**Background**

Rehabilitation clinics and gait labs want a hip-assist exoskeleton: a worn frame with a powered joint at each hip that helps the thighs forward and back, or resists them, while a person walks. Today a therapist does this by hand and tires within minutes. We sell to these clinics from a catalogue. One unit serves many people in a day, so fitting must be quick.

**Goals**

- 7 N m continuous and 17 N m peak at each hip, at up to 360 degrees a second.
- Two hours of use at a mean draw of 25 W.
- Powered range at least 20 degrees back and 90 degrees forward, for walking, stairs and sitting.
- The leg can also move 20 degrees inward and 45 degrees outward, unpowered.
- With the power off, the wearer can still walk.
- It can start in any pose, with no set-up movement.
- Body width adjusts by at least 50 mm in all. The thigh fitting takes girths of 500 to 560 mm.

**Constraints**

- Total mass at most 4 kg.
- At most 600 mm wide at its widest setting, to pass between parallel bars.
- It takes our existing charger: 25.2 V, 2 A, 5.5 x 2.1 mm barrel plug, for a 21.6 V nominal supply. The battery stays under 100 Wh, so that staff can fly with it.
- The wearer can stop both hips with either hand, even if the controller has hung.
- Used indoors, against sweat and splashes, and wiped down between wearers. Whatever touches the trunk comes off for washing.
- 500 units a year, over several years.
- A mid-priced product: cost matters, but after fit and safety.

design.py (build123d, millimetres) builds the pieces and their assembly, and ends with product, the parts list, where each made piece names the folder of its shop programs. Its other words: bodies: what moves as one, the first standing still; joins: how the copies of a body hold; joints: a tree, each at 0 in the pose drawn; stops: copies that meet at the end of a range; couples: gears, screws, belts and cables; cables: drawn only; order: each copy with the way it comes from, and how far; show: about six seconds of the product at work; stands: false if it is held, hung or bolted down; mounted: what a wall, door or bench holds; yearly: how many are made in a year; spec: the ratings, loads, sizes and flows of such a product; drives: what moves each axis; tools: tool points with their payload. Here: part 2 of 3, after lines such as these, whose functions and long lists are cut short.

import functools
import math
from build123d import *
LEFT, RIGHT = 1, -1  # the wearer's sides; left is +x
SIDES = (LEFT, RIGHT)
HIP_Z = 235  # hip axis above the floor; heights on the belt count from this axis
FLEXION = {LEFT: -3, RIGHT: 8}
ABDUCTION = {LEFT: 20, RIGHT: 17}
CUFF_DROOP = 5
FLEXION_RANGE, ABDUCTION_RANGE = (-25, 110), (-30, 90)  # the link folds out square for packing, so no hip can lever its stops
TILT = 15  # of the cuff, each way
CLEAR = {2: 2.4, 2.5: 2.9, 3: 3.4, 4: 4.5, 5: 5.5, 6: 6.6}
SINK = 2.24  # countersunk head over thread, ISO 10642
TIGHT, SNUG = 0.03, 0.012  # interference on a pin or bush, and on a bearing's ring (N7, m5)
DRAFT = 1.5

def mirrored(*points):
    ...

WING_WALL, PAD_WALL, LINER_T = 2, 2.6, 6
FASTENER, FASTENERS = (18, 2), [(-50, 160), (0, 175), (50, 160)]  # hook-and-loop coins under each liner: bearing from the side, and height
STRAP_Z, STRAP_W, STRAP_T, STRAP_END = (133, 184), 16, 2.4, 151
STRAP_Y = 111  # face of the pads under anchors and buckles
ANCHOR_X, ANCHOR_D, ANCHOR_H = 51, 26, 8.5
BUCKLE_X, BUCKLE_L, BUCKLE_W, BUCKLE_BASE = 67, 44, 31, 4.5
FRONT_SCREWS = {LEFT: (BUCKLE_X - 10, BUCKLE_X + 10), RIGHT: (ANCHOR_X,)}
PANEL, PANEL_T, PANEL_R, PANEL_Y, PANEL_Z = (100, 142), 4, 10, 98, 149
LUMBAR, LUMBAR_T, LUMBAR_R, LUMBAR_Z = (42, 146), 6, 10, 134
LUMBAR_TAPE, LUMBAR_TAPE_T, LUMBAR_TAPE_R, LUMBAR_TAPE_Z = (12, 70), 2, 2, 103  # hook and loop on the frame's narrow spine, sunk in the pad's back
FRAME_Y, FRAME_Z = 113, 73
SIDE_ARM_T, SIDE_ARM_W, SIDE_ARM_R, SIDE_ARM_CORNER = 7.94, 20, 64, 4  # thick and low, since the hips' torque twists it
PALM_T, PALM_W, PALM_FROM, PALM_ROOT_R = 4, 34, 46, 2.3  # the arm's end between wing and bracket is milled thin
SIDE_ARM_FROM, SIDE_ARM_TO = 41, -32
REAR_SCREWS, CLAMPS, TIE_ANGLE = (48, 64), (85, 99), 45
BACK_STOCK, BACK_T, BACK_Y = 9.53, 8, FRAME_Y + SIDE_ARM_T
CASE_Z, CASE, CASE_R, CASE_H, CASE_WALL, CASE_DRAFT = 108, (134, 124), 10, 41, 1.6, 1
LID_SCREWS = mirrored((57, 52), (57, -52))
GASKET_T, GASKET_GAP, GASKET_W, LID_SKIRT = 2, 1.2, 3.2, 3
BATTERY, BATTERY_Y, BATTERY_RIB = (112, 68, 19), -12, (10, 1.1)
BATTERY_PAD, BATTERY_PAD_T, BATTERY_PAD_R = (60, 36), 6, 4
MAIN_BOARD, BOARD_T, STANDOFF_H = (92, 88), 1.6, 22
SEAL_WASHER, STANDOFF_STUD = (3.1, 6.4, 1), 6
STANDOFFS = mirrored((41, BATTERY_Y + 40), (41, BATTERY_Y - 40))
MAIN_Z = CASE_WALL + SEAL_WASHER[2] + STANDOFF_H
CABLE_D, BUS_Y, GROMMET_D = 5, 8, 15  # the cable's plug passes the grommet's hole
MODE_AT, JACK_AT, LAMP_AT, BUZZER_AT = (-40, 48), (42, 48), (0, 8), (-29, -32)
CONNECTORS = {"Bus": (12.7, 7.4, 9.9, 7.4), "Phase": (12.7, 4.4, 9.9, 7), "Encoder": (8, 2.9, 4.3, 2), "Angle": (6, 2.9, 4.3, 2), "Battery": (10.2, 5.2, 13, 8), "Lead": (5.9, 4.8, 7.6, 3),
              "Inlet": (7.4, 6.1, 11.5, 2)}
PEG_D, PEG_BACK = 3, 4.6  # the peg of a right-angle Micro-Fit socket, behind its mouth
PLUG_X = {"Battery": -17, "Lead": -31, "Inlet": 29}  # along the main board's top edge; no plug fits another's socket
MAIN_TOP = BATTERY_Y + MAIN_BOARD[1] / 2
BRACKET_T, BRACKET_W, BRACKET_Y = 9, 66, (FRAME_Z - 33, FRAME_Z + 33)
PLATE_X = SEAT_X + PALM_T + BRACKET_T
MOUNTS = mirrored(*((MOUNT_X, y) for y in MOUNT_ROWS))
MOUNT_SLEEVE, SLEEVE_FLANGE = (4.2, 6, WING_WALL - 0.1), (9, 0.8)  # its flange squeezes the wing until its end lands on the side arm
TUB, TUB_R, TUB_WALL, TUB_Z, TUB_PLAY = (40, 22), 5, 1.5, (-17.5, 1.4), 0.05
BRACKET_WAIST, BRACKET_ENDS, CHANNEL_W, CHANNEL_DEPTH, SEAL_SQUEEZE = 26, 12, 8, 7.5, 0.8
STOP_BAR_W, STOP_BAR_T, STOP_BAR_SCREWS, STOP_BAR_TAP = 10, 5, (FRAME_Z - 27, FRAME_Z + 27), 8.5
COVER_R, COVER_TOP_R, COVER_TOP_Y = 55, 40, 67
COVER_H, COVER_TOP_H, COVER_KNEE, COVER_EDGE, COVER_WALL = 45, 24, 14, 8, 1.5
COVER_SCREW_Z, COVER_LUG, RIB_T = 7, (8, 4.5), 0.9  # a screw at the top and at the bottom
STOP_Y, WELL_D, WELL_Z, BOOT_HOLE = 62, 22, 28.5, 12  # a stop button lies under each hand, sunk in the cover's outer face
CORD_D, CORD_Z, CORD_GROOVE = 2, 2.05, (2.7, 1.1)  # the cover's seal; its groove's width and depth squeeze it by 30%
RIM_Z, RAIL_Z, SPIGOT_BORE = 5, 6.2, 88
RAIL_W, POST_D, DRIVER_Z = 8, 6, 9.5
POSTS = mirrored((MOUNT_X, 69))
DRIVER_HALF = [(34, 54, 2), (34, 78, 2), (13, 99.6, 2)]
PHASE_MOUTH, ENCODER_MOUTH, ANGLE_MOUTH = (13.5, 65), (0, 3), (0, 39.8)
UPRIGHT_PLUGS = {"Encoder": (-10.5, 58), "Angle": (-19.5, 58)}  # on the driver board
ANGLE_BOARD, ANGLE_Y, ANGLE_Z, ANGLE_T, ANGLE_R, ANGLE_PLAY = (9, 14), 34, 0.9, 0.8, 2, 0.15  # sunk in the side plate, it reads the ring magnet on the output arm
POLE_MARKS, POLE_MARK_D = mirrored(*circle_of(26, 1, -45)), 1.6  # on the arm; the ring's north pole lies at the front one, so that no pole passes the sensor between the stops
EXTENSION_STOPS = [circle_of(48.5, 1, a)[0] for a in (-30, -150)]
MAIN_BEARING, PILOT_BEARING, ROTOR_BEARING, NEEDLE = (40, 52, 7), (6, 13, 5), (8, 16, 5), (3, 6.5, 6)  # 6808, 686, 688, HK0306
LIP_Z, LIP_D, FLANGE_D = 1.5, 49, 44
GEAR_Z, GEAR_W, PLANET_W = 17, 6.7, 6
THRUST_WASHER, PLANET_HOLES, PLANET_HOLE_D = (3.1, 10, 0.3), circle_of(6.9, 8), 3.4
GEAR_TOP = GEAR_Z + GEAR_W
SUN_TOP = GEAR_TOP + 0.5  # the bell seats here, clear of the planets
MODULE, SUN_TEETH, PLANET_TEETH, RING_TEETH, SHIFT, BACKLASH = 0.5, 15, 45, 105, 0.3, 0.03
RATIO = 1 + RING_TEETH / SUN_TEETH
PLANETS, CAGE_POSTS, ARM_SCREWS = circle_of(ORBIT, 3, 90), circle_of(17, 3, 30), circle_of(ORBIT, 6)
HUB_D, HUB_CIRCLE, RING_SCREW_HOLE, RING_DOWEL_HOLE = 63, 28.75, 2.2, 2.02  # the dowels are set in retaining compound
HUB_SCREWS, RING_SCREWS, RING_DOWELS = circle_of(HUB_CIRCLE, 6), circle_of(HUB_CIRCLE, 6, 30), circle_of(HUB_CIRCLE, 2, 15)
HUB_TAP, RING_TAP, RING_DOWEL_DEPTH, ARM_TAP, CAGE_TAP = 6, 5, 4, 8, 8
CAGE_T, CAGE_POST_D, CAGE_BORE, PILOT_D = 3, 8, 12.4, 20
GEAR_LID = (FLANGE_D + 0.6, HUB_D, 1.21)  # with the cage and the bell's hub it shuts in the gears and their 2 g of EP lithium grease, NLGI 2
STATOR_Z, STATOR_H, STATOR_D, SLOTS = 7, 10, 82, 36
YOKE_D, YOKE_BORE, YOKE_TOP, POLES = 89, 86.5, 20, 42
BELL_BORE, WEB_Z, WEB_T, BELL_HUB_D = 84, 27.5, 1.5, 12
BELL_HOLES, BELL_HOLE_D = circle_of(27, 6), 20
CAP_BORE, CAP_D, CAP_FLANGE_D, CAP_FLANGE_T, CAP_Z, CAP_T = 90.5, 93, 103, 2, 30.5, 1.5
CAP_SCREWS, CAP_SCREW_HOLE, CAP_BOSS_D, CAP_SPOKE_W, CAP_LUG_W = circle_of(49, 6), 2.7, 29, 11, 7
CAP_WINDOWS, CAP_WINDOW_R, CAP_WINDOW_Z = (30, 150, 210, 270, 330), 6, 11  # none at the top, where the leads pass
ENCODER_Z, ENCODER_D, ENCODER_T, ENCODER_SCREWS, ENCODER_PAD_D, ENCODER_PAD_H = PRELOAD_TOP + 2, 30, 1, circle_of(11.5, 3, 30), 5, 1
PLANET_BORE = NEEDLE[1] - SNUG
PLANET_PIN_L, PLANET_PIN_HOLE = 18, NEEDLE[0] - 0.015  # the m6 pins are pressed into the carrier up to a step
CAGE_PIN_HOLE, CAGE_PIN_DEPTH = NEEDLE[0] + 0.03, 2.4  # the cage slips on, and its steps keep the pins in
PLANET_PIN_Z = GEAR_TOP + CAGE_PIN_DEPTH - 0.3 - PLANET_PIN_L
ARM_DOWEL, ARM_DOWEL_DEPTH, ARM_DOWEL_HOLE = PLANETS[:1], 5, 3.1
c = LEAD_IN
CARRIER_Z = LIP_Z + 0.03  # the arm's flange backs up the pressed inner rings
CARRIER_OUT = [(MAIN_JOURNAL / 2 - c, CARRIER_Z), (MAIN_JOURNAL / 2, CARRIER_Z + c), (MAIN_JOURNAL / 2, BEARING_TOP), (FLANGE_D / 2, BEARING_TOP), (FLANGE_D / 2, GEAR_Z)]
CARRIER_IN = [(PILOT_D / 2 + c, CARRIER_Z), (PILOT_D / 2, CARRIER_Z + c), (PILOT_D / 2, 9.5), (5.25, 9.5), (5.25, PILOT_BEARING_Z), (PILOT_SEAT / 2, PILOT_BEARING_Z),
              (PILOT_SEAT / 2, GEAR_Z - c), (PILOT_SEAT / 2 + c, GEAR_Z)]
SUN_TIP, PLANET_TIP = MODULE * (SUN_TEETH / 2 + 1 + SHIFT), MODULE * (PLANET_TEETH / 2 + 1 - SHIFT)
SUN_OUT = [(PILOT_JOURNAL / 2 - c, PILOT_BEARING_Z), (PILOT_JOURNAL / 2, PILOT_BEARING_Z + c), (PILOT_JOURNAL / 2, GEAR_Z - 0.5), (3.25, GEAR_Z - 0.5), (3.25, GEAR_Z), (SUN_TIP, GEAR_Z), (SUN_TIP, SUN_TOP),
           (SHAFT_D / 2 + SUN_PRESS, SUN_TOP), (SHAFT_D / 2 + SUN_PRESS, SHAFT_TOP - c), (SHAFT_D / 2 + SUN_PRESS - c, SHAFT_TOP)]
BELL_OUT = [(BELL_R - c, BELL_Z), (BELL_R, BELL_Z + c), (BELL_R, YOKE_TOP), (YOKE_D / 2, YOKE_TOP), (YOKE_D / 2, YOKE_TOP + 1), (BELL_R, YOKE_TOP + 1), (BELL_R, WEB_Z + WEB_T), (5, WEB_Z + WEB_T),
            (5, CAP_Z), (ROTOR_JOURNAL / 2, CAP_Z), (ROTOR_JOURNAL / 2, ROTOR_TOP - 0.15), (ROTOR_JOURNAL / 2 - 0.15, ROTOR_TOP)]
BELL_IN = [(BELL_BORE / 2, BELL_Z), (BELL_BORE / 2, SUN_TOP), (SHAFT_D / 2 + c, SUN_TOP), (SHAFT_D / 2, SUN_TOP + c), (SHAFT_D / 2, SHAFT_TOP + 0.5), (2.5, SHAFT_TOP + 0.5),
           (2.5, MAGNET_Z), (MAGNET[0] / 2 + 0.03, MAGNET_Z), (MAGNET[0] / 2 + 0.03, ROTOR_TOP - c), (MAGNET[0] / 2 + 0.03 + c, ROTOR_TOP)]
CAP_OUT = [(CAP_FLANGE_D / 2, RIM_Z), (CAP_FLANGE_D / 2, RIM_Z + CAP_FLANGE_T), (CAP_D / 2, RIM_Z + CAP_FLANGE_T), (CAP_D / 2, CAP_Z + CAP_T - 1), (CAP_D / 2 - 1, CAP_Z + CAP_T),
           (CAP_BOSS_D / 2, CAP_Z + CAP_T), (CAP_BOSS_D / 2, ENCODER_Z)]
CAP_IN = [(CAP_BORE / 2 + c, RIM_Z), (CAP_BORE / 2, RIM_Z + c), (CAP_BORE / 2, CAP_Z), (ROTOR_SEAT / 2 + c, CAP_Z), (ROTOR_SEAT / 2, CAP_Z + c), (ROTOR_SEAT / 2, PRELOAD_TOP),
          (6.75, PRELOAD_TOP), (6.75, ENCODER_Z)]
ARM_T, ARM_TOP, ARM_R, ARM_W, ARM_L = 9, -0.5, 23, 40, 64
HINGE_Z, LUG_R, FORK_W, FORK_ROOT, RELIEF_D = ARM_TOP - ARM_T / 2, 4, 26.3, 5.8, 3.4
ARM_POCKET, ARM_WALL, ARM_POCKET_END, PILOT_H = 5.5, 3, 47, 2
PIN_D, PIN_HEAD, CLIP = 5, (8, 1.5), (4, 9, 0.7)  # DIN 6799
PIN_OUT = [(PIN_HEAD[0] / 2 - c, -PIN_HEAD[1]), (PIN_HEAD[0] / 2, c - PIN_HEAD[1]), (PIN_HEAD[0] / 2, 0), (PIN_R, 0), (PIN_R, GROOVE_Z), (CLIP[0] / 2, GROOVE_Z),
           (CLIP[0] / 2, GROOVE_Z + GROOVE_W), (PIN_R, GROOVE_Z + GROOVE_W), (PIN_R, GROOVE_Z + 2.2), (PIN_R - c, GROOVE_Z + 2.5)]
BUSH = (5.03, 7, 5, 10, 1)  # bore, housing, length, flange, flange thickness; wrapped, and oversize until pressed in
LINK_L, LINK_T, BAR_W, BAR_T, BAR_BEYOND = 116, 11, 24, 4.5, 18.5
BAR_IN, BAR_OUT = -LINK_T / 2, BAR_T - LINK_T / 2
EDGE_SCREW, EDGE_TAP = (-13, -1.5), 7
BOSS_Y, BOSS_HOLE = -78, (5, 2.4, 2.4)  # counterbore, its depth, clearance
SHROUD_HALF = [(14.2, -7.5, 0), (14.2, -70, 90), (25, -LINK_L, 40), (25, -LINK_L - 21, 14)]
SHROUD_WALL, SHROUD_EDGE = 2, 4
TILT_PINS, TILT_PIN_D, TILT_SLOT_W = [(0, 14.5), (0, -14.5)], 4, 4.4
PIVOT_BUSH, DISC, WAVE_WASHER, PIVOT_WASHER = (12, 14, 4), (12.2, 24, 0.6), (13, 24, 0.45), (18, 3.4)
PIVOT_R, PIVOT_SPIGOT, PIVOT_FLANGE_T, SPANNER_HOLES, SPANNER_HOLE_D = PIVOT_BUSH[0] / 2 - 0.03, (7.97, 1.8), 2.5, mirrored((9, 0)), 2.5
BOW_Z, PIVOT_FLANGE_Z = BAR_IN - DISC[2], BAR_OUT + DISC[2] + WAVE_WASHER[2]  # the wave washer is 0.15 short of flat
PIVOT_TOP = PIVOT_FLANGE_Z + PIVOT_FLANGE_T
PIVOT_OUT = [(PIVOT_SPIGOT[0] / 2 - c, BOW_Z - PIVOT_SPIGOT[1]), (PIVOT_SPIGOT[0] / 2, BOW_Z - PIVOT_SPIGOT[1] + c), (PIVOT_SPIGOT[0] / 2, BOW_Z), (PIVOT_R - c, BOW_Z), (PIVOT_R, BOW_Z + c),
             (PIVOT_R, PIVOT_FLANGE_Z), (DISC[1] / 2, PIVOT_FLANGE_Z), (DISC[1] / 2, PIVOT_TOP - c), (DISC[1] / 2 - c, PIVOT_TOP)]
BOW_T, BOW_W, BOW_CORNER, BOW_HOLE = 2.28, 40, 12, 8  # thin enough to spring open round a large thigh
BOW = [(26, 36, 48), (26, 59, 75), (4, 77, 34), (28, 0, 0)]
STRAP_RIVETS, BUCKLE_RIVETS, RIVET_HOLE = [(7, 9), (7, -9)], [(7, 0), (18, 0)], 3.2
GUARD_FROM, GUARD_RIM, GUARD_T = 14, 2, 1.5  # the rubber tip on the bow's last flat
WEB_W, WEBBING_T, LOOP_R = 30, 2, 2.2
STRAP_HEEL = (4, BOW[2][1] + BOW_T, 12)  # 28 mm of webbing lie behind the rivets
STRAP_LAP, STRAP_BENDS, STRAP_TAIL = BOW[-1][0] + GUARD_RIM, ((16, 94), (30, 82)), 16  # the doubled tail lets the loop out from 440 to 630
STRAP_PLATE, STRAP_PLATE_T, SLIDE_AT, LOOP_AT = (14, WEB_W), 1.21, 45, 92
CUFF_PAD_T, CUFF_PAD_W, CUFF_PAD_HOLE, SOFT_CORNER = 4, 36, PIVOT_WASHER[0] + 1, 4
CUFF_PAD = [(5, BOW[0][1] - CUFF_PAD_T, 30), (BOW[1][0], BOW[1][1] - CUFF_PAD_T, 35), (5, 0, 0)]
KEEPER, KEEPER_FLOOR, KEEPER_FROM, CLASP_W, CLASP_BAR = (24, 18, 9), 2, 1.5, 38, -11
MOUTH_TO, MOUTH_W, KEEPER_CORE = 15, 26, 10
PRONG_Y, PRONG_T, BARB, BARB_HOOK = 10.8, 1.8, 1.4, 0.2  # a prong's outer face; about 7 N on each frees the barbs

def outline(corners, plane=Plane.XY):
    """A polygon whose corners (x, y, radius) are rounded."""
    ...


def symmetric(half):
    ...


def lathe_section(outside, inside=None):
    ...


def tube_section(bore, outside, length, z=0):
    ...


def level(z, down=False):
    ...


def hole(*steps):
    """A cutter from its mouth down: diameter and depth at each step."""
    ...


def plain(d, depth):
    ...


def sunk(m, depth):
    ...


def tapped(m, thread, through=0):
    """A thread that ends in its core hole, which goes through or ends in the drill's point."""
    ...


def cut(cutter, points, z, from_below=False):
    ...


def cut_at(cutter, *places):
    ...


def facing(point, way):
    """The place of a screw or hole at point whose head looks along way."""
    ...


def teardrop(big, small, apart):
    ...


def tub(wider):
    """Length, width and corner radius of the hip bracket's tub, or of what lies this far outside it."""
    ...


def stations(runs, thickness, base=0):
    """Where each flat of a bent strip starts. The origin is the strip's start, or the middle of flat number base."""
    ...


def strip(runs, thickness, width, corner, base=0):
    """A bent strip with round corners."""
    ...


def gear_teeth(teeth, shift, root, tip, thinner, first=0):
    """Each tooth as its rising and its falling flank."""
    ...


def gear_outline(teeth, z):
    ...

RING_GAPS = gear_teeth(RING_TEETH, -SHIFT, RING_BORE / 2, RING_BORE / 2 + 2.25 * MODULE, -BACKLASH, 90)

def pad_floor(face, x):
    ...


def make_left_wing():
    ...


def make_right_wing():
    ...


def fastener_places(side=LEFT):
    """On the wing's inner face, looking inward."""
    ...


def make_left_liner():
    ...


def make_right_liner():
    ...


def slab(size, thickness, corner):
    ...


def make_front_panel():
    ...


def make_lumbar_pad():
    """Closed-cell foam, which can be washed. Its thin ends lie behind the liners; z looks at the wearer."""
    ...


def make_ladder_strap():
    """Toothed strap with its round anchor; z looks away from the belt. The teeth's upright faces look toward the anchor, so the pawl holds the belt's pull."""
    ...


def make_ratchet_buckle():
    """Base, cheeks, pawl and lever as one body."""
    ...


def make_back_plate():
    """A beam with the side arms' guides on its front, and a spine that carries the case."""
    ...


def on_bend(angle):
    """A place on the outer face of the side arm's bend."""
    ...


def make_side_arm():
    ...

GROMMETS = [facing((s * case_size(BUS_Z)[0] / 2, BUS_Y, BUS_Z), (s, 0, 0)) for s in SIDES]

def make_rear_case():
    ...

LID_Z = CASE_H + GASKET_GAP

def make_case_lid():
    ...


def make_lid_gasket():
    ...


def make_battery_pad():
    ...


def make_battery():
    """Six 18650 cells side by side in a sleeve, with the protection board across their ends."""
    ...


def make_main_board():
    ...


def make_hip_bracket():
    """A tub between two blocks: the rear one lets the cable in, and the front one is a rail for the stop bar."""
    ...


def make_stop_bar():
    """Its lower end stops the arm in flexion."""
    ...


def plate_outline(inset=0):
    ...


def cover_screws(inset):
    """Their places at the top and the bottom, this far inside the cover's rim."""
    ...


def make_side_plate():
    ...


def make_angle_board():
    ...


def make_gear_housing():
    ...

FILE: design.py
def make_ring_gear():
    with BuildPart() as part:
        with BuildSketch(level(GEAR_Z)):
            Circle(HUB_D / 2)
        extrude(amount=GEAR_W)
        extrude(gear_outline(RING_GAPS, GEAR_Z), GEAR_W, dir=(0, 0, 1), mode=Mode.SUBTRACT)
        cut(plain(RING_SCREW_HOLE, GEAR_W), RING_SCREWS, GEAR_TOP)
        cut(plain(2, GEAR_W), RING_DOWELS, GEAR_TOP)
    return part.part


def make_gear_lid():
    bore, outside, thickness = GEAR_LID
    with BuildPart() as part:
        with BuildSketch():
            Circle(outside / 2)
            Circle(bore / 2, mode=Mode.SUBTRACT)
            with Locations(*RING_SCREWS, *RING_DOWELS):
                Circle(RING_SCREW_HOLE / 2, mode=Mode.SUBTRACT)
        extrude(amount=thickness)
    return part.part


def make_planet():
    with BuildPart() as part:
        extrude(gear_outline(gear_teeth(PLANET_TEETH, -SHIFT, PLANET_TIP - 2.25 * MODULE, PLANET_TIP, BACKLASH), 0), PLANET_W, dir=(0, 0, 1))
        cut(hole((PLANET_BORE + 2 * c, 0), (PLANET_BORE, c), (PLANET_BORE, PLANET_W)), [(0, 0)], PLANET_W)
        cut(plain(PLANET_HOLE_D, PLANET_W), PLANET_HOLES, PLANET_W)
    return part.part


def make_sun_shaft():
    root = SUN_TIP - 2.25 * MODULE
    with BuildPart() as part:
        revolve(lathe_section([(min(r, 3.25), z) for r, z in SUN_OUT if r < SUN_TIP or z > GEAR_Z]), Axis.Z)
        extrude(gear_outline(gear_teeth(SUN_TEETH, SHIFT, root, SUN_TIP, BACKLASH), GEAR_Z), SUN_TOP - GEAR_Z, dir=(0, 0, 1))
    return part.part


def pin_seat(d, depth, through):
    """Reamed from a lead-in down to a step; the drilled hole goes on through and lets the air out."""
    core = round(d - 0.2, 1)
    return hole((d + 2 * c, 0), (d, c), (d, depth), (core, depth), (core, through))


def make_carrier():
    length = GEAR_Z - CARRIER_Z
    with BuildPart() as part:
        revolve(lathe_section(CARRIER_OUT, CARRIER_IN), Axis.Z)
        cut(pin_seat(PLANET_PIN_HOLE, GEAR_Z - PLANET_PIN_Z, length), PLANETS, GEAR_Z)
        cut(pin_seat(PLANET_PIN_HOLE, ARM_DOWEL_DEPTH, length), ARM_DOWEL, CARRIER_Z, from_below=True)
        cut(tapped(3, CAGE_TAP, length), CAGE_POSTS, GEAR_Z)
        cut(tapped(4, ARM_TAP, length), ARM_SCREWS, CARRIER_Z, from_below=True)
    return part.part


def make_carrier_cage():
    with BuildPart() as part:
        revolve(tube_section(CAGE_BORE, FLANGE_D, CAGE_T, GEAR_TOP), Axis.Z)
        with BuildSketch(level(GEAR_Z)), Locations(*CAGE_POSTS):
            Circle(CAGE_POST_D / 2)
        extrude(amount=GEAR_W)
        cut(pin_seat(CAGE_PIN_HOLE, CAGE_PIN_DEPTH, CAGE_T), PLANETS, GEAR_TOP, from_below=True)
        cut(sunk(3, GEAR_W + CAGE_T), CAGE_POSTS, GEAR_TOP + CAGE_T)
    return part.part


def make_rotor_bell():
    with BuildPart() as part:
        revolve(lathe_section(BELL_OUT, BELL_IN), Axis.Z)
        revolve(tube_section(BELL_HUB_D, BELL_BORE, WEB_Z - SUN_TOP, SUN_TOP), Axis.Z, mode=Mode.SUBTRACT)
        cut(plain(BELL_HOLE_D, WEB_T), BELL_HOLES, WEB_Z + WEB_T)
    return part.part


def cap_windows():
    """Wedges between the spokes, open through the wall."""
    reach = CAP_D / 2
    wedge = outline([(CAP_SPOKE_W, 0, CAP_WINDOW_R), *((CAP_SPOKE_W + reach, s * reach * math.tan(math.radians(30))) for s in SIDES)], level(CAP_WINDOW_Z))
    return [Rot(0, 0, angle) * wedge for angle in CAP_WINDOWS]


def cap_scallops():
    """What is cut from the flange between its lugs."""
    radius, width = CAP_FLANGE_D / 2, CAP_FLANGE_D - CAP_D - 0.6
    short = math.degrees((CAP_LUG_W + width) / 2 / radius)
    with BuildSketch(level(RIM_Z)) as sketch:
        for start in range(0, 360, 60):
            SlotArc(Edge.make_circle(radius, start_angle=start + short, end_angle=start + 60 - short), width)
    return sketch.sketch


def make_motor_cap():
    with BuildPart() as part:
        revolve(lathe_section(CAP_OUT, CAP_IN), Axis.Z)
        with BuildSketch(level(ENCODER_Z)):
            Circle(CAP_BOSS_D / 2 + 1)
            with Locations(*ENCODER_SCREWS):
                Circle(ENCODER_PAD_D / 2, mode=Mode.SUBTRACT)
        extrude(amount=-ENCODER_PAD_H, mode=Mode.SUBTRACT)
        cut(plain(2, ENCODER_Z - CAP_Z), ENCODER_SCREWS, ENCODER_Z)
        extrude(Sketch(cap_windows()), CAP_Z, dir=(0, 0, 1), mode=Mode.SUBTRACT)
        extrude(cap_scallops(), CAP_FLANGE_T, dir=(0, 0, 1), mode=Mode.SUBTRACT)
        cut(plain(CAP_SCREW_HOLE, CAP_FLANGE_T), CAP_SCREWS, RIM_Z + CAP_FLANGE_T)
    return part.part


def make_stator():
    """Laminated stack with 36 wound teeth."""
    with BuildPart() as part:
        revolve(tube_section(HUB_D, HUB_D + 5, STATOR_H, STATOR_Z), Axis.Z)
        revolve(tube_section(STATOR_D - 2, STATOR_D, STATOR_H, STATOR_Z), Axis.Z)
        with Locations((0, 0, STATOR_Z + STATOR_H / 2)), PolarLocations((HUB_D + 5 + STATOR_D - 2) / 4, SLOTS):
            Box(6.6, 5.2, STATOR_H + 4)
    return part.part


def make_magnet_ring():
    """Steel yoke with 42 magnets."""
    with BuildPart() as part:
        revolve(tube_section(YOKE_BORE, YOKE_D, YOKE_TOP - STATOR_Z, STATOR_Z), Axis.Z)
        with Locations((0, 0, STATOR_Z + STATOR_H / 2)), PolarLocations(STATOR_D / 2 + 1.5, POLES):
            Box(2, 5.2, STATOR_H)
    return part.part


def make_encoder_board():
    with BuildPart() as part:
        with BuildSketch():
            Circle(ENCODER_D / 2)
        extrude(amount=ENCODER_T)
        cut(plain(2.2, ENCODER_T), ENCODER_SCREWS, ENCODER_T)
    return part.part


def make_driver_board():
    with BuildPart() as part:
        extrude(outline(symmetric(DRIVER_HALF)), BOARD_T)
        cut(plain(2.7, BOARD_T), POSTS, BOARD_T)
        cut(plain(PEG_D, BOARD_T), [(PHASE_MOUTH[0], PHASE_MOUTH[1] + PEG_BACK)], BOARD_T)
    return part.part


@functools.cache
def cover_body(inset):
    """The cover's outside (inset 0) or the room within it: full over the motor, thin over the driver board."""
    top = COVER_TOP_Y + COVER_TOP_R
    slope = (COVER_H - COVER_TOP_H) / (top - COVER_KNEE)
    lean = math.atan(slope)
    knee = (COVER_KNEE - inset * math.tan(lean / 2), COVER_H - inset)
    profile = [(-2 * COVER_R, 0), (top + 10, 0), (top + 10, knee[1] - slope * (top + 10 - knee[0])), (*knee, 80 - inset), (-2 * COVER_R, knee[1])]
    with BuildPart() as part:
        extrude(teardrop(COVER_R - inset, COVER_TOP_R - inset, COVER_TOP_Y), COVER_H + 1, taper=DRAFT)
        extrude(outline(profile, Plane.YZ), 2 * COVER_R, both=True, mode=Mode.INTERSECT)
        crown = [face for face in part.faces() if face.normal_at().Z > 0.5]
        fillet([edge for face in crown for edge in face.edges() if sum(edge in other.edges() for other in crown) == 1], COVER_EDGE - inset)
        with BuildSketch(level(WELL_Z - inset)), Locations((0, STOP_Y)):
            Circle(WELL_D / 2 + inset)
        extrude(amount=COVER_H - WELL_Z, taper=-5, mode=Mode.SUBTRACT)
    return part.part


def cover_ribs():
    """Four ribs seat the cover on the side plate's rim."""
    seats = [*(Rot(0, 0, a) * Pos(COVER_R - 5, 0) for a in (-45, -135)), *(Pos(0, COVER_TOP_Y) * Rot(0, 0, a) * Pos(COVER_TOP_R - 5, 0) for a in (50, 130))]
    with BuildPart() as part:
        with BuildSketch(level(RIM_Z)), Locations(*seats):
            Rectangle(10, RIB_T, align=(Align.MIN, Align.CENTER))
        extrude(amount=COVER_H - RIM_Z, taper=-0.5)
    return part.part & cover_body(COVER_WALL / 2)


def boot_hole():
    return Pos(0, STOP_Y, WELL_Z) * plain(BOOT_HOLE, COVER_WALL)


def make_hip_cover():
    outside, room, ribs = cover_body(0), cover_body(COVER_WALL), cover_ribs()
    with BuildPart() as part:
        add(outside)
        add([room, boot_hole()], mode=Mode.SUBTRACT)
        add(ribs)
        cut_at(plain(CLEAR[2], COVER_WALL + 1), *cover_screws(0))
    return part.part


# The leg

def arm_outline(inset, end):
    """Round at the hub, narrowing to the fork."""
    r, half = ARM_R - inset, ARM_W / 2 - inset
    neck = -ARM_POCKET_END
    lean = math.atan2(half, -neck) - math.asin(r / math.hypot(half, neck))
    touch = (r * math.cos(lean), r * math.sin(lean))
    low = [(half, neck), *[(half, end)] * (end < neck)]
    with BuildSketch() as sketch:
        with BuildLine():
            ThreePointArc(touch, (0, r), (-touch[0], touch[1]))
            Polyline(touch, *symmetric(low), (-touch[0], touch[1]))
        make_face()
        if inset:
            fillet(sketch.vertices().group_by(Axis.Y)[0], 5)
    face = sketch.face()
    return face if face.normal_at().Z > 0 else -face


ARM_END, ARM_BACK = -ARM_L - ARM_T / 2, ARM_TOP - ARM_T
FORK_RELIEFS = mirrored(((FORK_W - RELIEF_D) / 2, FORK_ROOT - ARM_L))
HINGE_HOLE = facing((ARM_W / 2, -ARM_L, HINGE_Z), (1, 0, 0))


def fork():
    with BuildSketch(level(ARM_BACK)) as sketch:
        with Locations((0, FORK_ROOT - ARM_L)):
            Rectangle(FORK_W, 2 * ARM_T, align=(Align.CENTER, Align.MAX))
        with Locations(*FORK_RELIEFS):
            Circle(RELIEF_D / 2)
    return sketch.sketch


def make_output_arm():
    with BuildPart() as part:
        extrude(Pos(0, 0, ARM_BACK) * arm_outline(0, ARM_END), ARM_T)
        fillet(part.edges().filter_by(Axis.X).group_by(Axis.Y)[0], LUG_R)
        revolve(lathe_section([(FLANGE_D / 2, ARM_TOP), (FLANGE_D / 2, LIP_Z), (PILOT_D / 2 - 0.02, LIP_Z), (PILOT_D / 2 - 0.02, LIP_Z + PILOT_H)]), Axis.Z)
        extrude(Pos(0, 0, ARM_BACK) * arm_outline(ARM_WALL, -ARM_POCKET_END), ARM_POCKET, mode=Mode.SUBTRACT)
        extrude(fork(), ARM_T, mode=Mode.SUBTRACT)
        cut(plain(CLEAR[4], LIP_Z - ARM_BACK), ARM_SCREWS, LIP_Z)
        cut(plain(ARM_DOWEL_HOLE, LIP_Z - ARM_BACK), ARM_DOWEL, LIP_Z)
        cut(hole((POLE_MARK_D, 0), (0, POLE_MARK_D / 2)), POLE_MARKS, ARM_TOP)
        cut_at(plain(PIN_D, ARM_W), HINGE_HOLE)
    return part.part


def make_hinge_pin():
    with BuildPart() as part:
        revolve(lathe_section(PIN_OUT), Axis.Z)
    return part.part


def bar_profile():
    """The thigh bar from the front, as y and z. The spur on its inner side and the flat on its outer side land in the root of the fork at the ends of the swing."""
    inward, end, root = math.radians(-ABDUCTION_RANGE[0]), -LINK_L - BAR_BEYOND, FORK_ROOT
    land = lambda lever: (root * math.cos(inward) - lever * math.sin(inward), -root * math.sin(inward) - lever * math.cos(inward))
    tip, heel = land(ARM_T / 2 - 0.2), land(0.8)
    return [(end, BAR_IN, 1), (-4, BAR_IN, 8), (1.5, tip[1]), tip, heel, (root - 0.3, -0.9), (root - 0.3, root, 6), (-ARM_T / 2, root), (-6.4, 2.2, 5), (-18, 2.2), (-45, BAR_OUT, 20), (end, BAR_OUT, 1)]


def make_thigh_bar():
    recess, depth, clearance = BOSS_HOLE
    with BuildPart() as part:
        extrude(outline(bar_profile(), Plane.YZ), BAR_W / 2, both=True)
        cut_at(plain(BUSH[1], BAR_W), facing((BAR_W / 2, 0, 0), (1, 0, 0)))
        cut_at(tapped(3, EDGE_TAP, BAR_W), *[facing((s * BAR_W / 2, *EDGE_SCREW), (s, 0, 0)) for s in SIDES])
        cut(plain(PIVOT_BUSH[1], BAR_T), [(0, -LINK_L)], BAR_OUT)
        cut(plain(TILT_PIN_D - TIGHT, BAR_T), [(x, y - LINK_L) for x, y in TILT_PINS], BAR_OUT)
        cut(hole((recess, 0), (recess, depth), (clearance, depth), (clearance, BAR_T)), [(0, BOSS_Y)], BAR_IN, from_below=True)
    return part.part


def make_pivot_post():
    with BuildPart() as part:
        revolve(lathe_section(PIVOT_OUT), Axis.Z)
        cut(plain(6, PIVOT_TOP - PIVOT_OUT[0][1]), [(0, 0)], PIVOT_TOP)
        cut(plain(SPANNER_HOLE_D, PIVOT_FLANGE_T), SPANNER_HOLES, PIVOT_TOP)
    return part.part


def shroud_body(inset):
    """The thigh cover's outside (inset 0) or the room within it, which runs out at the top."""
    top, neck, hip, foot = SHROUD_HALF
    slide = inset * math.tan(math.atan2(hip[0] - neck[0], neck[1] - hip[1]) / 2)
    corners = [(top[0] - inset, top[1] + 10, 0), (neck[0] - inset, neck[1] - slide, neck[2] + inset), (hip[0] - inset, hip[1] - slide, hip[2] - inset), (foot[0] - inset, foot[1] + inset, foot[2] - inset)]
    with BuildPart() as part:
        extrude(outline(symmetric(corners), level(BAR_IN)), LINK_T - inset)
        draft([face for face in part.faces() if abs(face.normal_at().Z) < 0.5], level(BAR_IN), 0.6)
        fillet([edge for edge in part.faces().sort_by(Axis.Z)[-1].edges() if edge.center().Y < top[1]], SHROUD_EDGE - inset)
        if not inset:
            split(bisect_by=Plane((0, top[1], BAR_IN), z_dir=(0, 1, 0.02)), keep=Keep.BOTTOM)
    return part.part


def shroud_boss():
    with BuildPart() as part:
        with Locations((0, BOSS_Y, BAR_OUT)):
            Cone(2.4, 2.6, LINK_T - BAR_T - SHROUD_WALL, align=(Align.CENTER, Align.CENTER, Align.MIN))
    return part.part


def shroud_pilot():
    return Pos(0, BOSS_Y, BAR_OUT) * Rot(180, 0, 0) * plain(1.7, 5)


EDGE_SCREWS = [facing((s * SHROUD_HALF[0][0], *EDGE_SCREW), (s, 0, 0)) for s in SIDES]


def make_thigh_cover():
    outside, room, boss = shroud_body(0), shroud_body(SHROUD_WALL), shroud_boss()
    with BuildPart() as part:
        add(outside)
        add(room, mode=Mode.SUBTRACT)
        add(boss)
        add(shroud_pilot(), mode=Mode.SUBTRACT)
        cut_at(plain(CLEAR[3], SHROUD_WALL + 1), *EDGE_SCREWS)
    return part.part


BOW_FLATS = stations(BOW, BOW_T, base=1)


def tilt_slots():
    """The pins meet the slots' ends at full tilt."""
    radius = TILT_PINS[0][1]
    reach = TILT - math.degrees((TILT_SLOT_W - TILT_PIN_D) / 2 / radius)
    with BuildSketch() as sketch:
        for middle in (90, -90):
            SlotArc(Edge.make_circle(radius, start_angle=middle - reach, end_angle=middle + reach), TILT_SLOT_W)
    return sketch.sketch


def bow_rivets():
    return [flat * Pos(*at, BOW_T) for flat, rivets in ((BOW_FLATS[0], BUCKLE_RIVETS), (BOW_FLATS[-1], STRAP_RIVETS)) for at in rivets]


def make_cuff_bow():
    blank = strip(BOW, BOW_T, BOW_W, BOW_CORNER, base=1)
    with BuildPart() as part:
        add(blank)
        extrude(tilt_slots(), BOW_T, dir=(0, 0, 1), mode=Mode.SUBTRACT)
        cut(plain(BOW_HOLE, BOW_T), [(0, 0)], BOW_T)
        cut_at(plain(RIVET_HOLE, BOW_T), *bow_rivets())
    return part.part


def guard_body(inset):
    """The tip guard's outside (inset 0), or the end of the bow within it."""
    start, tip, half, corner = GUARD_FROM, BOW[-1][0] + GUARD_RIM - inset, BOW_W / 2 + GUARD_RIM - inset, BOW_CORNER + GUARD_RIM - inset
    with BuildPart() as part:
        extrude(outline([(start, -half), (tip, -half, corner), (tip, half, corner), (start, half)]), BOW_T if inset else BOW_T + GUARD_T)
        if not inset:
            fillet([edge for edge in part.edges().group_by(Axis.Z)[-1] if edge.center().X > start + 0.1], GUARD_T)
    return part.part


def make_tip_guard():
    """Keeps the bow's edge off the inner thigh and the strap."""
    outside, room = guard_body(0), guard_body(GUARD_RIM)
    with BuildPart() as part:
        add(outside)
        add(room, mode=Mode.SUBTRACT)
    return part.part


STRAP_ON_BOW = BOW_FLATS[-1] * Pos(STRAP_LAP / 2, 0, -WEBBING_T)
STRAP_HOLES = [(x - STRAP_LAP / 2, y) for x, y in STRAP_RIVETS]


def thigh_strap_runs():
    """From the rivets across the inner side of the thigh, round the buckle's bar, and back through the slide to the bow."""
    (near, first), (far, second), ply = *STRAP_BENDS, WEBBING_T + 2 * LOOP_R
    runs = lambda across, toward: [STRAP_HEEL, (STRAP_LAP, near, first), (across, far, second), (toward, LOOP_R, -180), (toward, far + ply, -second), (across, near + ply, -first), (STRAP_TAIL, 0, 0)]
    loop = lambda across, toward: (STRAP_ON_BOW * stations(runs(across, toward), WEBBING_T, base=1)[3] * Pos(toward, 0, -LOOP_R)).position
    miss, u, v = (BOW_FLATS[0] * Pos(CLASP_BAR, 0, -KEEPER[2] / 2)).position - loop(0, 0), loop(1, 0) - loop(0, 0), loop(0, 1) - loop(0, 0)
    return runs(round(miss.cross(v).Y / u.cross(v).Y, 1), round(u.cross(miss).Y / u.cross(v).Y, 1))


THIGH_STRAP = thigh_strap_runs()


def make_thigh_strap():
    """Polyester webbing; a heated die seals its ends and holes."""
    blank = strip(THIGH_STRAP, WEBBING_T, WEB_W, SOFT_CORNER, base=1)
    with BuildPart() as part:
        add(blank)
        cut(plain(RIVET_HOLE, WEBBING_T), STRAP_HOLES, WEBBING_T)
    return part.part


def make_strap_plate():
    """The rivets draw it down on the webbing's whole width."""
    with BuildPart() as part:
        with BuildSketch():
            RectangleRounded(*STRAP_PLATE, 3)
            with Locations(*[(0, y) for _, y in STRAP_RIVETS]):
                Circle(RIVET_HOLE / 2, mode=Mode.SUBTRACT)
        extrude(amount=STRAP_PLATE_T)
    return part.part


def make_strap_slide():
    """Tri-glide: both plies run over its middle bar, and lock under load."""
    with BuildPart() as part:
        with BuildSketch():
            RectangleRounded(22, WEB_W + 6, 3)
        extrude(amount=LOOP_R + WEBBING_T + 1.5, both=True)
        with Locations((0, 0, LOOP_R + WEBBING_T / 2), (0, 0, -LOOP_R - WEBBING_T / 2)):
            Box(22, WEB_W + 0.4, WEBBING_T - 0.3, mode=Mode.SUBTRACT)
        with GridLocations(9, 1, 2, 1):
            Box(6, WEB_W + 0.4, 20, mode=Mode.SUBTRACT)
    return part.part


def make_strap_loop():
    """Elastic keeper for the strap's tail."""
    with BuildPart() as part:
        with BuildSketch(Plane.YZ):
            RectangleRounded(WEB_W + 2, 2 * (LOOP_R + WEBBING_T + 1), 1)
            Rectangle(WEB_W, 2 * (LOOP_R + WEBBING_T), mode=Mode.SUBTRACT)
        extrude(amount=5, both=True)
    return part.part


def make_cuff_pad():
    blank = strip(CUFF_PAD, CUFF_PAD_T, CUFF_PAD_W, SOFT_CORNER, base=1)
    with BuildPart() as part:
        add(blank)
        cut(plain(CUFF_PAD_HOLE, CUFF_PAD_T), [(0, 0)], CUFF_PAD_T)
    return part.part


def make_clasp_socket():
    """The buckle's keeper lies on the bow's outer face, z = 0. The prongs run through its mouth, and lie open to the fingers behind it."""
    length, width, height = KEEPER
    wall = PRONG_Y + 0.1
    mouth = [(KEEPER_FROM, MOUTH_W / 2, 1), (MOUTH_TO - BARB_HOOK * (MOUTH_W / 2 - wall) / BARB, MOUTH_W / 2, 0), (MOUTH_TO, wall, 0)]
    with BuildPart() as part:
        with BuildSketch():
            with Locations((KEEPER_FROM + length / 2, 0)):
                RectangleRounded(length, width, 3)
            add(outline([*mouth, *((x, -y, r) for x, y, r in mouth[::-1])]))
        extrude(amount=-height)
        with Locations(*[(KEEPER_FROM + length / 2, s * (KEEPER_CORE / 2 + wall) / 2, -height / 2) for s in SIDES]):
            Box(length, wall - KEEPER_CORE / 2, height - 2 * KEEPER_FLOOR, mode=Mode.SUBTRACT)
        cut(hole((6, 0), (6, height - KEEPER_FLOOR), (RIVET_HOLE, height - KEEPER_FLOOR), (RIVET_HOLE, height)), BUCKLE_RIVETS, -height, from_below=True)
    return part.part


def make_clasp_plug():
    """The buckle's fork. Its prongs' barbs look outward and catch behind the keeper's mouth; squeezed together, they let go."""
    length, _, height = KEEPER
    root, tip, catch, inner, horn = KEEPER_FROM - 0.1, KEEPER_FROM + length, MOUTH_TO + 0.1, PRONG_Y - PRONG_T, MOUTH_W / 2 + 0.2
    prong = [(root, inner), (tip, inner), (tip, inner + 0.8), (tip - 5, PRONG_Y + BARB, 5), (catch - BARB_HOOK, PRONG_Y + BARB), (catch, PRONG_Y), (root, PRONG_Y)]
    half = [(CLASP_BAR - 4, WEB_W / 2 + 0.5), (CLASP_BAR + 5, WEB_W / 2 + 0.5), (CLASP_BAR + 5, 0), (root, 0), *prong, (root, horn), (MOUTH_TO - 2, horn), (MOUTH_TO - 2, horn + 3, 2),
            (4, CLASP_W / 2, 20), (CLASP_BAR - 4, CLASP_W / 2, 2)]
    with BuildPart() as part:
        extrude(outline(half, level(-KEEPER_FLOOR - 0.1)), 2 * KEEPER_FLOOR + 0.2 - height)
        mirror(about=Plane.XZ)
        with Locations((CLASP_BAR, 0, -height / 2)):
            Cylinder(LOOP_R - 0.2, WEB_W + 2, rotation=(90, 0, 0))
    return part.part


# Bought parts

def turned(outside, inside=None):
    with BuildPart() as part:
        revolve(lathe_section(outside, inside), Axis.Z)
    return part.part


def ring(bore, outside, length):
    with BuildPart() as part:
        revolve(tube_section(bore, outside, length), Axis.Z)
    return part.part


def screw(d, length, head, key, sunk_head=False):
    """head: radius and z up its side; key: across flats."""
    tip = [(0.38 * d, -length), (d / 2, 0.12 * d - length)]
    with BuildPart() as part:
        revolve(lathe_section([*tip, *[(d / 2, 0)] * (not sunk_head), *head]), Axis.Z)
        with BuildSketch(level(head[-1][1])):
            RegularPolygon(key / 2, 6, major_radius=False)
        extrude(amount=-0.55 * (head[-1][1] - head[0][1]), mode=Mode.SUBTRACT)
    return part.part


def cap_screw(d, length):
    across, key = {2: (3.8, 1.5), 2.5: (4.5, 2), 4: (7, 3)}[d]
    return screw(d, length, [(across / 2, 0), (across / 2, 0.9 * d), (0.45 * across, d)], key)


def button_screw(d, length):
    across, high, key = {2.5: (4.7, 1.4, 1.5), 3: (5.7, 1.65, 2), 4: (7.6, 2.2, 2.5), 5: (9.5, 2.75, 3)}[d]
    return screw(d, length, [(across / 2, 0), (across / 2, 0.15 * high), (0.45 * across, 0.4 * high), (0.35 * across, 0.8 * high), (0.2 * across + 0.2, high)], key)


def sunk_screw(d, length):
    return screw(d, length, [(d / 2, -(SINK - 1) * d / 2), (SINK * d / 2, 0)], 2 * d / 3, sunk_head=True)


def set_screw(d, length):
    return screw(d, length, [(d / 2, -0.9 * d), (d / 2, 0)], d / 2, sunk_head=True)

def pan_screw(d, length, across, high, point=0.12):
    with BuildPart() as part:
        revolve(lathe_section([((0.38 if point < 0.5 else 0.1) * d, -length), (d / 2, point * d - length), (d / 2, 0), (across / 2, 0), (across / 2, 0.45 * high), (0.3 * across, high)]), Axis.Z)
        with BuildSketch(level(high)):
            Rectangle(0.5 * across, 0.12 * across)
            Rectangle(0.12 * across, 0.5 * across)
        extrude(amount=-0.6 * high, mode=Mode.SUBTRACT)
    return part.part


def dowel(d, length):
    return turned([(0.4 * d, 0), (d / 2, 0.1 * d), (d / 2, length - 0.1 * d), (0.4 * d, length)])


def rivet(grip):
    return turned([(0.8, -grip - 1.7), (2, -grip - 1.1), (2.6, -grip), (1.5, -grip), (1.5, 0), (2.6, 0), (2, 1.1), (0.8, 1.7)])


def bearing_rings(bore, outside, width):
    inner = bore + {6: 2.2, 8: 2.6, 40: 5.6}[bore]
    return ring(bore, inner, width), turned([(outside / 2 - c, 0), (outside / 2, c), (outside / 2, width - c), (outside / 2 - c, width)], [(inner / 2 + 0.2, 0), (inner / 2 + 0.2, width)])


def make_e_clip():
    groove, outside, thickness = CLIP
    with BuildPart() as part:
        revolve(tube_section(groove, outside, thickness), Axis.Z)
        with Locations((outside / 2, 0, 0)):
            Box(outside, 0.84 * groove, 2 * thickness, mode=Mode.SUBTRACT)
    return part.part


def make_standoff():
    with BuildPart() as part:
        with BuildSketch():
            RegularPolygon(2.75, 6, major_radius=False)
        extrude(amount=STANDOFF_H)
        with BuildSketch():
            Circle(1.5)
        extrude(amount=-STANDOFF_STUD)
        cut(plain(3, 8), [(0, 0)], STANDOFF_H)
    return part.part


def socket(kind):
    """Its mouth looks along +z; a bevelled corner keys the plug."""
    width, height, depth, _ = CONNECTORS[kind]
    with BuildPart() as part:
        Box(width, height, depth, align=(Align.CENTER, Align.CENTER, Align.MIN))
        extrude(outline(plug_nose(kind), level(depth)), -0.7 * depth, mode=Mode.SUBTRACT)
    return part.part


def plug_nose(kind):
    x, y = (size / 2 - 0.5 for size in CONNECTORS[kind][:2])
    return [(-x, -y), (x, -y), (x, y - 0.8), (x - 0.8, y), (-x, y)]


def plug(kind):
    width, height, depth, grip = CONNECTORS[kind]
    with BuildPart() as part:
        extrude(outline(plug_nose(kind), level(depth)), -0.7 * depth)
        with Locations((0, 0, depth + grip / 2)):
            Box(width - 0.4, height - 0.4, grip)
    return part.part


def make_cable_tie():
    """Round the side arm and the cable on its outer face, z = 0; the cable runs along x."""
    half, lean = SIDE_ARM_W / 2, 2 * math.atan(CABLE_D / SIDE_ARM_W)
    inside = outline([(half, -SIDE_ARM_T - 0.02), (half, 0), (0, half * math.tan(lean), CABLE_D / 2), (-half, 0), (-half, -SIDE_ARM_T - 0.02)], Plane.YZ)
    with BuildPart() as part:
        extrude(offset(inside, 1, mode=Mode.PRIVATE), 1.25, both=True)
        with Locations((0, -half - 2.5, -SIDE_ARM_T / 2)):
            Box(4.5, 4, 4.5)
        extrude(inside, 1.25, both=True, mode=Mode.SUBTRACT)
    return part.part


CHANNEL_L = BRACKET_W / 2 - tub(-TUB_WALL)[0] / 2


def make_cable_seal():
    """Fills the bracket's channel, with a flange at each end; the side plate squeezes it."""
    with BuildPart() as part:
        with Locations((0, 0, SEAL_SQUEEZE)):
            Box(CHANNEL_L, CHANNEL_W, CHANNEL_DEPTH + SEAL_SQUEEZE, align=(Align.CENTER, Align.CENTER, Align.MAX))
        with GridLocations(CHANNEL_L + 1.5, 1, 2, 1):
            Box(1.5, CHANNEL_W + 3, CHANNEL_DEPTH, align=(Align.CENTER, Align.CENTER, Align.MAX))
        with Locations((0, 0, -CHANNEL_DEPTH / 2)):
            Cylinder(CABLE_D / 2, CHANNEL_L + 3, rotation=(0, 90, 0), mode=Mode.SUBTRACT)
    return part.part


def make_cover_seal():
    path = plate_outline(CORD_GROOVE[1] - 0.35 * CORD_D).outer_wire()
    with BuildPart() as part:
        with BuildSketch(Plane(path @ 0, z_dir=path % 0)):
            Circle(CORD_D / 2)
        sweep(path=path)
    return part.part


def make_stop_button():
    """Latching push switch for a circuit board."""
    with BuildPart() as part:
        Box(9.4, 8.8, 10.5, align=(Align.CENTER, Align.CENTER, Align.MIN))
        Box(3.3, 3.3, 17.5, align=(Align.CENTER, Align.CENTER, Align.MIN))
    return part.part


def hex_nut(bore, across, height):
    with BuildPart() as part:
        with BuildSketch():
            RegularPolygon(across / 2, 6, major_radius=False)
            Circle(bore / 2, mode=Mode.SUBTRACT)
        extrude(amount=height)
    return part.part


# Frames of the assembly

BELT = Pos(0, 0, HIP_Z)
BACK = BELT * Plane((0, BACK_Y, 0), (-1, 0, 0), (0, 1, 0)).location
BOX = BACK * Pos(0, CASE_Z, BACK_T)
LID = BOX * Pos(0, 0, LID_Z)
FLIP = Rot(180, 0, 0)
DRIVE = {s: BELT * Plane((s * PLATE_X, 0, 0), (0, s, 0), (s, 0, 0)).location for s in SIDES}  # +x is rearward on the left, forward on the right
TURN = {s: -s * FLEXION[s] for s in SIDES}
ARM = {s: DRIVE[s] * Rot(0, 0, TURN[s]) for s in SIDES}
ROTOR = {s: DRIVE[s] * Rot(0, 0, RATIO * TURN[s] + 90) for s in SIDES}
PLANET_SPIN = -RING_TEETH / PLANET_TEETH
PLANET = {s: [ARM[s] * Pos(x, y, GEAR_Z + (GEAR_W - PLANET_W) / 2) * Rot(0, 0, math.degrees(math.atan2(y, x)) + PLANET_SPIN * TURN[s]) for x, y in PLANETS] for s in SIDES}
HINGE = {s: ARM[s] * Pos(0, -ARM_L, HINGE_Z) for s in SIDES}
PIN = {s: HINGE[s] * Rot(0, s * 90, 0) * Pos(0, 0, -ARM_W / 2) for s in SIDES}
LINK = {s: HINGE[s] * Rot(-ABDUCTION[s], 0, 0) for s in SIDES}
PIVOT = {s: LINK[s] * Pos(0, -LINK_L, 0) for s in SIDES}
CUFF = {s: PIVOT[s] * Pos(0, 0, BOW_Z) * Rot(0, 0, s * CUFF_DROOP) * (FLIP if s == LEFT else Rot(0, 180, 0)) for s in SIDES}
STRAP = {s: CUFF[s] * STRAP_ON_BOW for s in SIDES}
DOUBLED = {s: STRAP[s] * stations(THIGH_STRAP, WEBBING_T, base=1)[-2] * Pos(0, 0, -LOOP_R) for s in SIDES}  # between the two plies, where they cross the thigh
SIDE_ARMS = {s: BELT * Plane((s * SIDE_ARM_FROM, BACK_Y, FRAME_Z), (s, 0, 0), (0, -1, 0)).location for s in SIDES}
BRACKET = {LEFT: DRIVE[LEFT], RIGHT: DRIVE[RIGHT] * Pos(0, 2 * FRAME_Z, 0) * Rot(0, 0, 180)}
TIES = {s: SIDE_ARMS[s] * on_bend(TIE_ANGLE) * Rot(0, 0, 90 + 90 * s) for s in SIDES}
FRONT = [BELT * Plane((0, -STRAP_Y, z), (1, 0, 0), (0, -1, 0)).location for z in STRAP_Z]


def lying(kind, mouth, z, turn=0):
    """A right-angle socket on a board's face at z, with its mouth at mouth, looking along +y before it is turned."""
    _, height, depth, _ = CONNECTORS[kind]
    return Pos(*mouth, z + height / 2) * Rot(0, 0, turn) * Rot(-90, 0, 0) * Pos(0, 0, -depth)


DRIVER_TOP = DRIVER_Z + BOARD_T
SOCKETS = {
    "Bus": [*(DRIVE[s] * Pos(0, FRAME_Z, DRIVER_Z) * FLIP for s in SIDES), *(BOX * lying("Bus", (-s * MAIN_BOARD[0] / 2, BUS_Y), MAIN_Z + BOARD_T, 90 * s) for s in SIDES)],
    "Phase": [DRIVE[s] * lying("Phase", PHASE_MOUTH, DRIVER_TOP, 180) for s in SIDES],
    **{kind: [*(DRIVE[s] * lying(kind, mouth, z) for s in SIDES), *(DRIVE[s] * Pos(*UPRIGHT_PLUGS[kind], DRIVER_TOP) for s in SIDES)]
       for kind, mouth, z in (("Encoder", ENCODER_MOUTH, ENCODER_Z + ENCODER_T), ("Angle", ANGLE_MOUTH, ANGLE_Z + ANGLE_T))},
    **{kind: [BOX * lying(kind, (x, MAIN_TOP), MAIN_Z + BOARD_T)] for kind, x in PLUG_X.items()},
}


def each(frames, part, points=((0, 0),), z=0, turn=Location()):
    """Copies at these points of the left frame, then of the right one."""
    return [frames[s] * Pos(x, y, z) * turn * part for s in SIDES for x, y in points]


if __name__ == "__main__":
    wing_screws = [BELT * facing((s * x, pad_floor(FRAME_Y, x) - 0.03, FRAME_Z), (0, -1, 0)) for s in SIDES for x in REAR_SCREWS]
    front_screws = [BELT * facing((s * x, 0.045 - pad_floor(STRAP_Y, x), z), (0, 1, 0)) for s in SIDES for z in STRAP_Z for x in FRONT_SCREWS[s]]
    mount_z = -BRACKET_T - PALM_T - WING_WALL
    stop_bars = {s: BRACKET[s] * Pos(-BRACKET_W / 2, 0, -STOP_BAR_W / 2) * Rot(0, -90, 0) for s in SIDES}
    extension_stops, spare_holes = ([DRIVE[s] * Pos(*EXTENSION_STOPS[s == side]) * FLIP for s in SIDES] for side in (RIGHT, LEFT))
    clamps = [BACK * Pos(-s * x, FRAME_Z, BACK_T) for s in SIDES for x in CLAMPS]
    clasp, bow_tip = ({s: CUFF[s] * BOW_FLATS[k] for s in SIDES} for k in (0, -1))
    main_inner, main_outer = bearing_rings(*MAIN_BEARING)
    pilot_inner, pilot_outer = bearing_rings(*PILOT_BEARING)
    rotor_inner, rotor_outer = bearing_rings(*ROTOR_BEARING)
    main_levels = (LIP_Z, LIP_Z + MAIN_BEARING[2])
    side_arm, planet, ladder, buckle, standoff = make_side_arm(), make_planet(), make_ladder_strap(), make_ratchet_buckle(), make_standoff()
    washer_4, washer_5, thrust_washer, disc, fastener = ring(4.3, 9, 0.8), ring(5.3, 10, 1), ring(*THRUST_WASHER), ring(*DISC), turned([(FASTENER[0] / 2, 0), (FASTENER[0] / 2, FASTENER[1])])
    needle = ring(NEEDLE[0], NEEDLE[1] + 0.02, NEEDLE[2])  # a drawn cup is oversize until pressed in
    insert = turned([(2, -4), (2, 0)], [(1.5, -4), (1.5, 0)])
    (bore, outside, length), (flange, thickness) = MOUNT_SLEEVE, SLEEVE_FLANGE
    sleeve = turned([(flange / 2, -thickness), (flange / 2, 0), (outside / 2, 0), (outside / 2, length)], [(bore / 2, -thickness), (bore / 2, length)])
    bush = turned([((BUSH[1] + TIGHT) / 2, BUSH[4] - BUSH[2]), ((BUSH[1] + TIGHT) / 2, 0), (BUSH[3] / 2, 0), (BUSH[3] / 2, BUSH[4])], [(BUSH[0] / 2, BUSH[4] - BUSH[2]), (BUSH[0] / 2, BUSH[4])])
    lip = GROMMET_D / 2 + 1.4
    grommet = turned([(lip, -3.5), (lip, -CASE_WALL), (GROMMET_D / 2, -CASE_WALL), (GROMMET_D / 2, 0), (lip, 0), (lip, 1.5), (3.5, 8)], [(CABLE_D / 2, -3.5), (CABLE_D / 2, 8)])
    across, high = PIVOT_WASHER
    pivot_washer = turned([(across / 2, 0), (across / 2, high - 1), (across / 2 - 1, high)], [(SINK * 3 - high, 0), (SINK * 3, high)])
    neck = BOOT_HOLE / 2
    stop_boot = turned([(neck + 0.7, -2.5), (neck + 0.7, -COVER_WALL), (neck, -COVER_WALL), (neck, 0), (8.5, 0), (8.5, 0.8), (6.5, 1.2), (5, 2.6)], [(4.8, -2.5), (4.8, 0.3), (0, 0.3), (0, 2.6)])
    mode_button = turned([(3, -19), (3, -14), (3.4, -14), (3.4, -7), (3.5, -7), (3.5, 0), (5.5, 0), (5.5, 1.8), (2.5, 1.8), (2.5, 5)])
    jack = turned([(3.25, -13), (3.25, -8), (4, -8), (4, 0), (5, 0), (5, 2)], [(0, -13), (0, -7), (2.8, -7), (2.8, 2)])
    light_pipe = turned([(1.45, -15), (1.45, 0), (2, 0), (1.2, 0.8)])
    m3_6, m3_8, m4_8, m4_10, m4_12, m5_16 = (button_screw(*size) for size in ((3, 6), (3, 8), (4, 8), (4, 10), (4, 12), (5, 16)))
    stop_screw, stop_washer, plug_screw, cover_screw, seal_washer = cap_screw(4, 5), ring(4.3, 7, 0.6), set_screw(4, 5), pan_screw(2, 6, 4, 1.6), ring(*SEAL_WASHER)
    sockets, plugs = {kind: socket(kind) for kind in CONNECTORS}, {kind: plug(kind) for kind in CONNECTORS}

    assembly = Compound(children=[
        BACK * make_back_plate(),  # Back plate-1
        BACK * Pos(0, LUMBAR_Z, 0) * Rot(0, 180, 0) * make_lumbar_pad(),  # Lumbar pad-1
        BACK * Pos(0, LUMBAR_TAPE_Z, -LUMBAR_TAPE_T) * slab(LUMBAR_TAPE, LUMBAR_TAPE_T, LUMBAR_TAPE_R),  # Lumbar tape-1
        BOX * make_rear_case(),  # Rear case-1
        *[BOX * Pos(x, y, LID_Z) * insert for x, y in LID_SCREWS],  # Case insert
        *[BOX * place * grommet for place in GROMMETS[::-1]],  # Grommet
        BOX * Pos(0, BATTERY_Y, CASE_WALL) * make_battery(),  # Battery-1
        BOX * Pos(0, BATTERY_Y, MAIN_Z - BATTERY_PAD_T) * make_battery_pad(),  # Battery pad-1
        *[BOX * Pos(x, y, CASE_WALL) * seal_washer for x, y in STANDOFFS],  # Floor washer
        *[BOX * Pos(x, y, MAIN_Z - STANDOFF_H) * standoff for x, y in STANDOFFS],  # Standoff
        BOX * Pos(0, 0, MAIN_Z) * make_main_board(),  # Main board-1
        *[BOX * Pos(x, y, MAIN_Z + BOARD_T) * m3_6 for x, y in STANDOFFS],  # Main board screw
        LID * Pos(0, 0, -GASKET_T) * make_lid_gasket(),  # Lid gasket-1
        LID * make_case_lid(),  # Case lid-1
        *[LID * Pos(x, y, CASE_WALL) * seal_washer for x, y in LID_SCREWS],  # Lid washer
        *[LID * Pos(x, y, CASE_WALL + SEAL_WASHER[2]) * m3_8 for x, y in LID_SCREWS],  # Lid screw
        LID * Pos(*BUZZER_AT, -0.3) * turned([(8, 0), (8, 0.3)]),  # Sound membrane-1
        LID * Pos(*MODE_AT, CASE_WALL) * mode_button,  # Mode button-1
        LID * Pos(*MODE_AT, -2) * hex_nut(7, 10, 2),  # Mode button nut-1
        LID * Pos(*JACK_AT, CASE_WALL) * jack,  # Charging socket-1
        LID * Pos(*JACK_AT, -2) * hex_nut(8, 11, 2),  # Charging socket nut-1
        LID * Pos(*LAMP_AT, CASE_WALL) * light_pipe,  # Light pipe-1
        *[place * sockets["Bus"] for place in SOCKETS["Bus"]],  # Bus socket
        *[place * plugs["Bus"] for place in SOCKETS["Bus"]],  # Bus plug
        *[place * sockets["Phase"] for place in SOCKETS["Phase"]],  # Phase socket
        *[place * plugs["Phase"] for place in SOCKETS["Phase"]],  # Phase plug
        *[place * sockets["Encoder"] for place in SOCKETS["Encoder"]],  # Encoder socket
        *[place * plugs["Encoder"] for place in SOCKETS["Encoder"]],  # Encoder plug
        *[place * sockets["Angle"] for place in SOCKETS["Angle"]],  # Angle socket
        *[place * plugs["Angle"] for place in SOCKETS["Angle"]],  # Angle plug
        *[place * sockets["Battery"] for place in SOCKETS["Battery"]],  # Battery socket
        *[place * plugs["Battery"] for place in SOCKETS["Battery"]],  # Battery plug
        *[place * sockets["Lead"] for place in SOCKETS["Lead"]],  # Lead socket
        *[place * plugs["Lead"] for place in SOCKETS["Lead"]],  # Lead plug
        *[place * sockets["Inlet"] for place in SOCKETS["Inlet"]],  # Inlet socket
        *[place * plugs["Inlet"] for place in SOCKETS["Inlet"]],  # Inlet plug

        *each(SIDE_ARMS, side_arm),  # Side arm
        *[place * washer_5 for place in clamps],  # Clamp washer
        *[place * Pos(0, 0, 1) * m5_16 for place in clamps],  # Clamp screw
        *each(TIES, make_cable_tie()),  # Cable tie
        BELT * make_left_wing(),  # Left wing-1
        BELT * make_right_wing(),  # Right wing-1
        *[place * washer_4 for place in wing_screws],  # Wing washer
        *[place * Pos(0, 0, 0.8) * m4_10 for place in wing_screws],  # Wing screw
        *[BELT * place * fastener for s in SIDES for place in fastener_places(s)],  # Liner fastener
        BELT * make_left_liner(),  # Left liner-1
        BELT * make_right_liner(),  # Right liner-1
        BELT * Plane((0, -PANEL_Y, PANEL_Z), (-1, 0, 0), (0, 1, 0)).location * make_front_panel(),  # Front panel-1
        *[place * Pos(-ANCHOR_X, 0, 0) * ladder for place in FRONT],  # Ladder strap
        *[place * Pos(BUCKLE_X, 0, 0) * buckle for place in FRONT],  # Ratchet buckle
        *[place * washer_4 for place in front_screws],  # Closure washer
        *[place * Pos(0, 0, 0.8) * m4_8 for place in front_screws[:4]],  # Buckle screw
        *[place * Pos(0, 0, 0.8) * m4_8 for place in front_screws[4:]],  # Anchor screw

        *each(BRACKET, make_hip_bracket()),  # Hip bracket
        *each(stop_bars, make_stop_bar()),  # Stop bar
        *each(stop_bars, m4_12, [(0, y) for y in STOP_BAR_SCREWS], STOP_BAR_T),  # Stop bar screw
        *each(BRACKET, make_cable_seal(), [((BRACKET_W - CHANNEL_L) / 2, FRAME_Z)]),  # Cable seal
        *each(DRIVE, sleeve, MOUNTS, mount_z),  # Mount sleeve
        *each(DRIVE, button_screw(4, 22), MOUNTS, mount_z - SLEEVE_FLANGE[1], FLIP),  # Mount screw
        *each(DRIVE, make_side_plate()),  # Side plate
        *each(DRIVE, make_cover_seal(), z=CORD_Z),  # Cover seal
        *each(DRIVE, make_angle_board(), [(0, ANGLE_Y)], ANGLE_Z),  # Angle board
        *[place * plug_screw for place in spare_holes],  # Plug screw
        *[place * stop_washer for place in extension_stops],  # Stop washer
        *[place * Pos(0, 0, 0.6) * stop_screw for place in extension_stops],  # Extension stop
        *each(DRIVE, make_gear_housing()),  # Gear housing
        *each(DRIVE, sunk_screw(3, 8), HUB_SCREWS, 0, FLIP),  # Housing screw
        *[DRIVE[s] * Pos(0, 0, z) * main_outer for s in SIDES for z in main_levels],  # Output bearing outer ring
        *[ARM[s] * Pos(0, 0, z) * main_inner for s in SIDES for z in main_levels],  # Output bearing inner ring
        *each(DRIVE, make_stator()),  # Stator
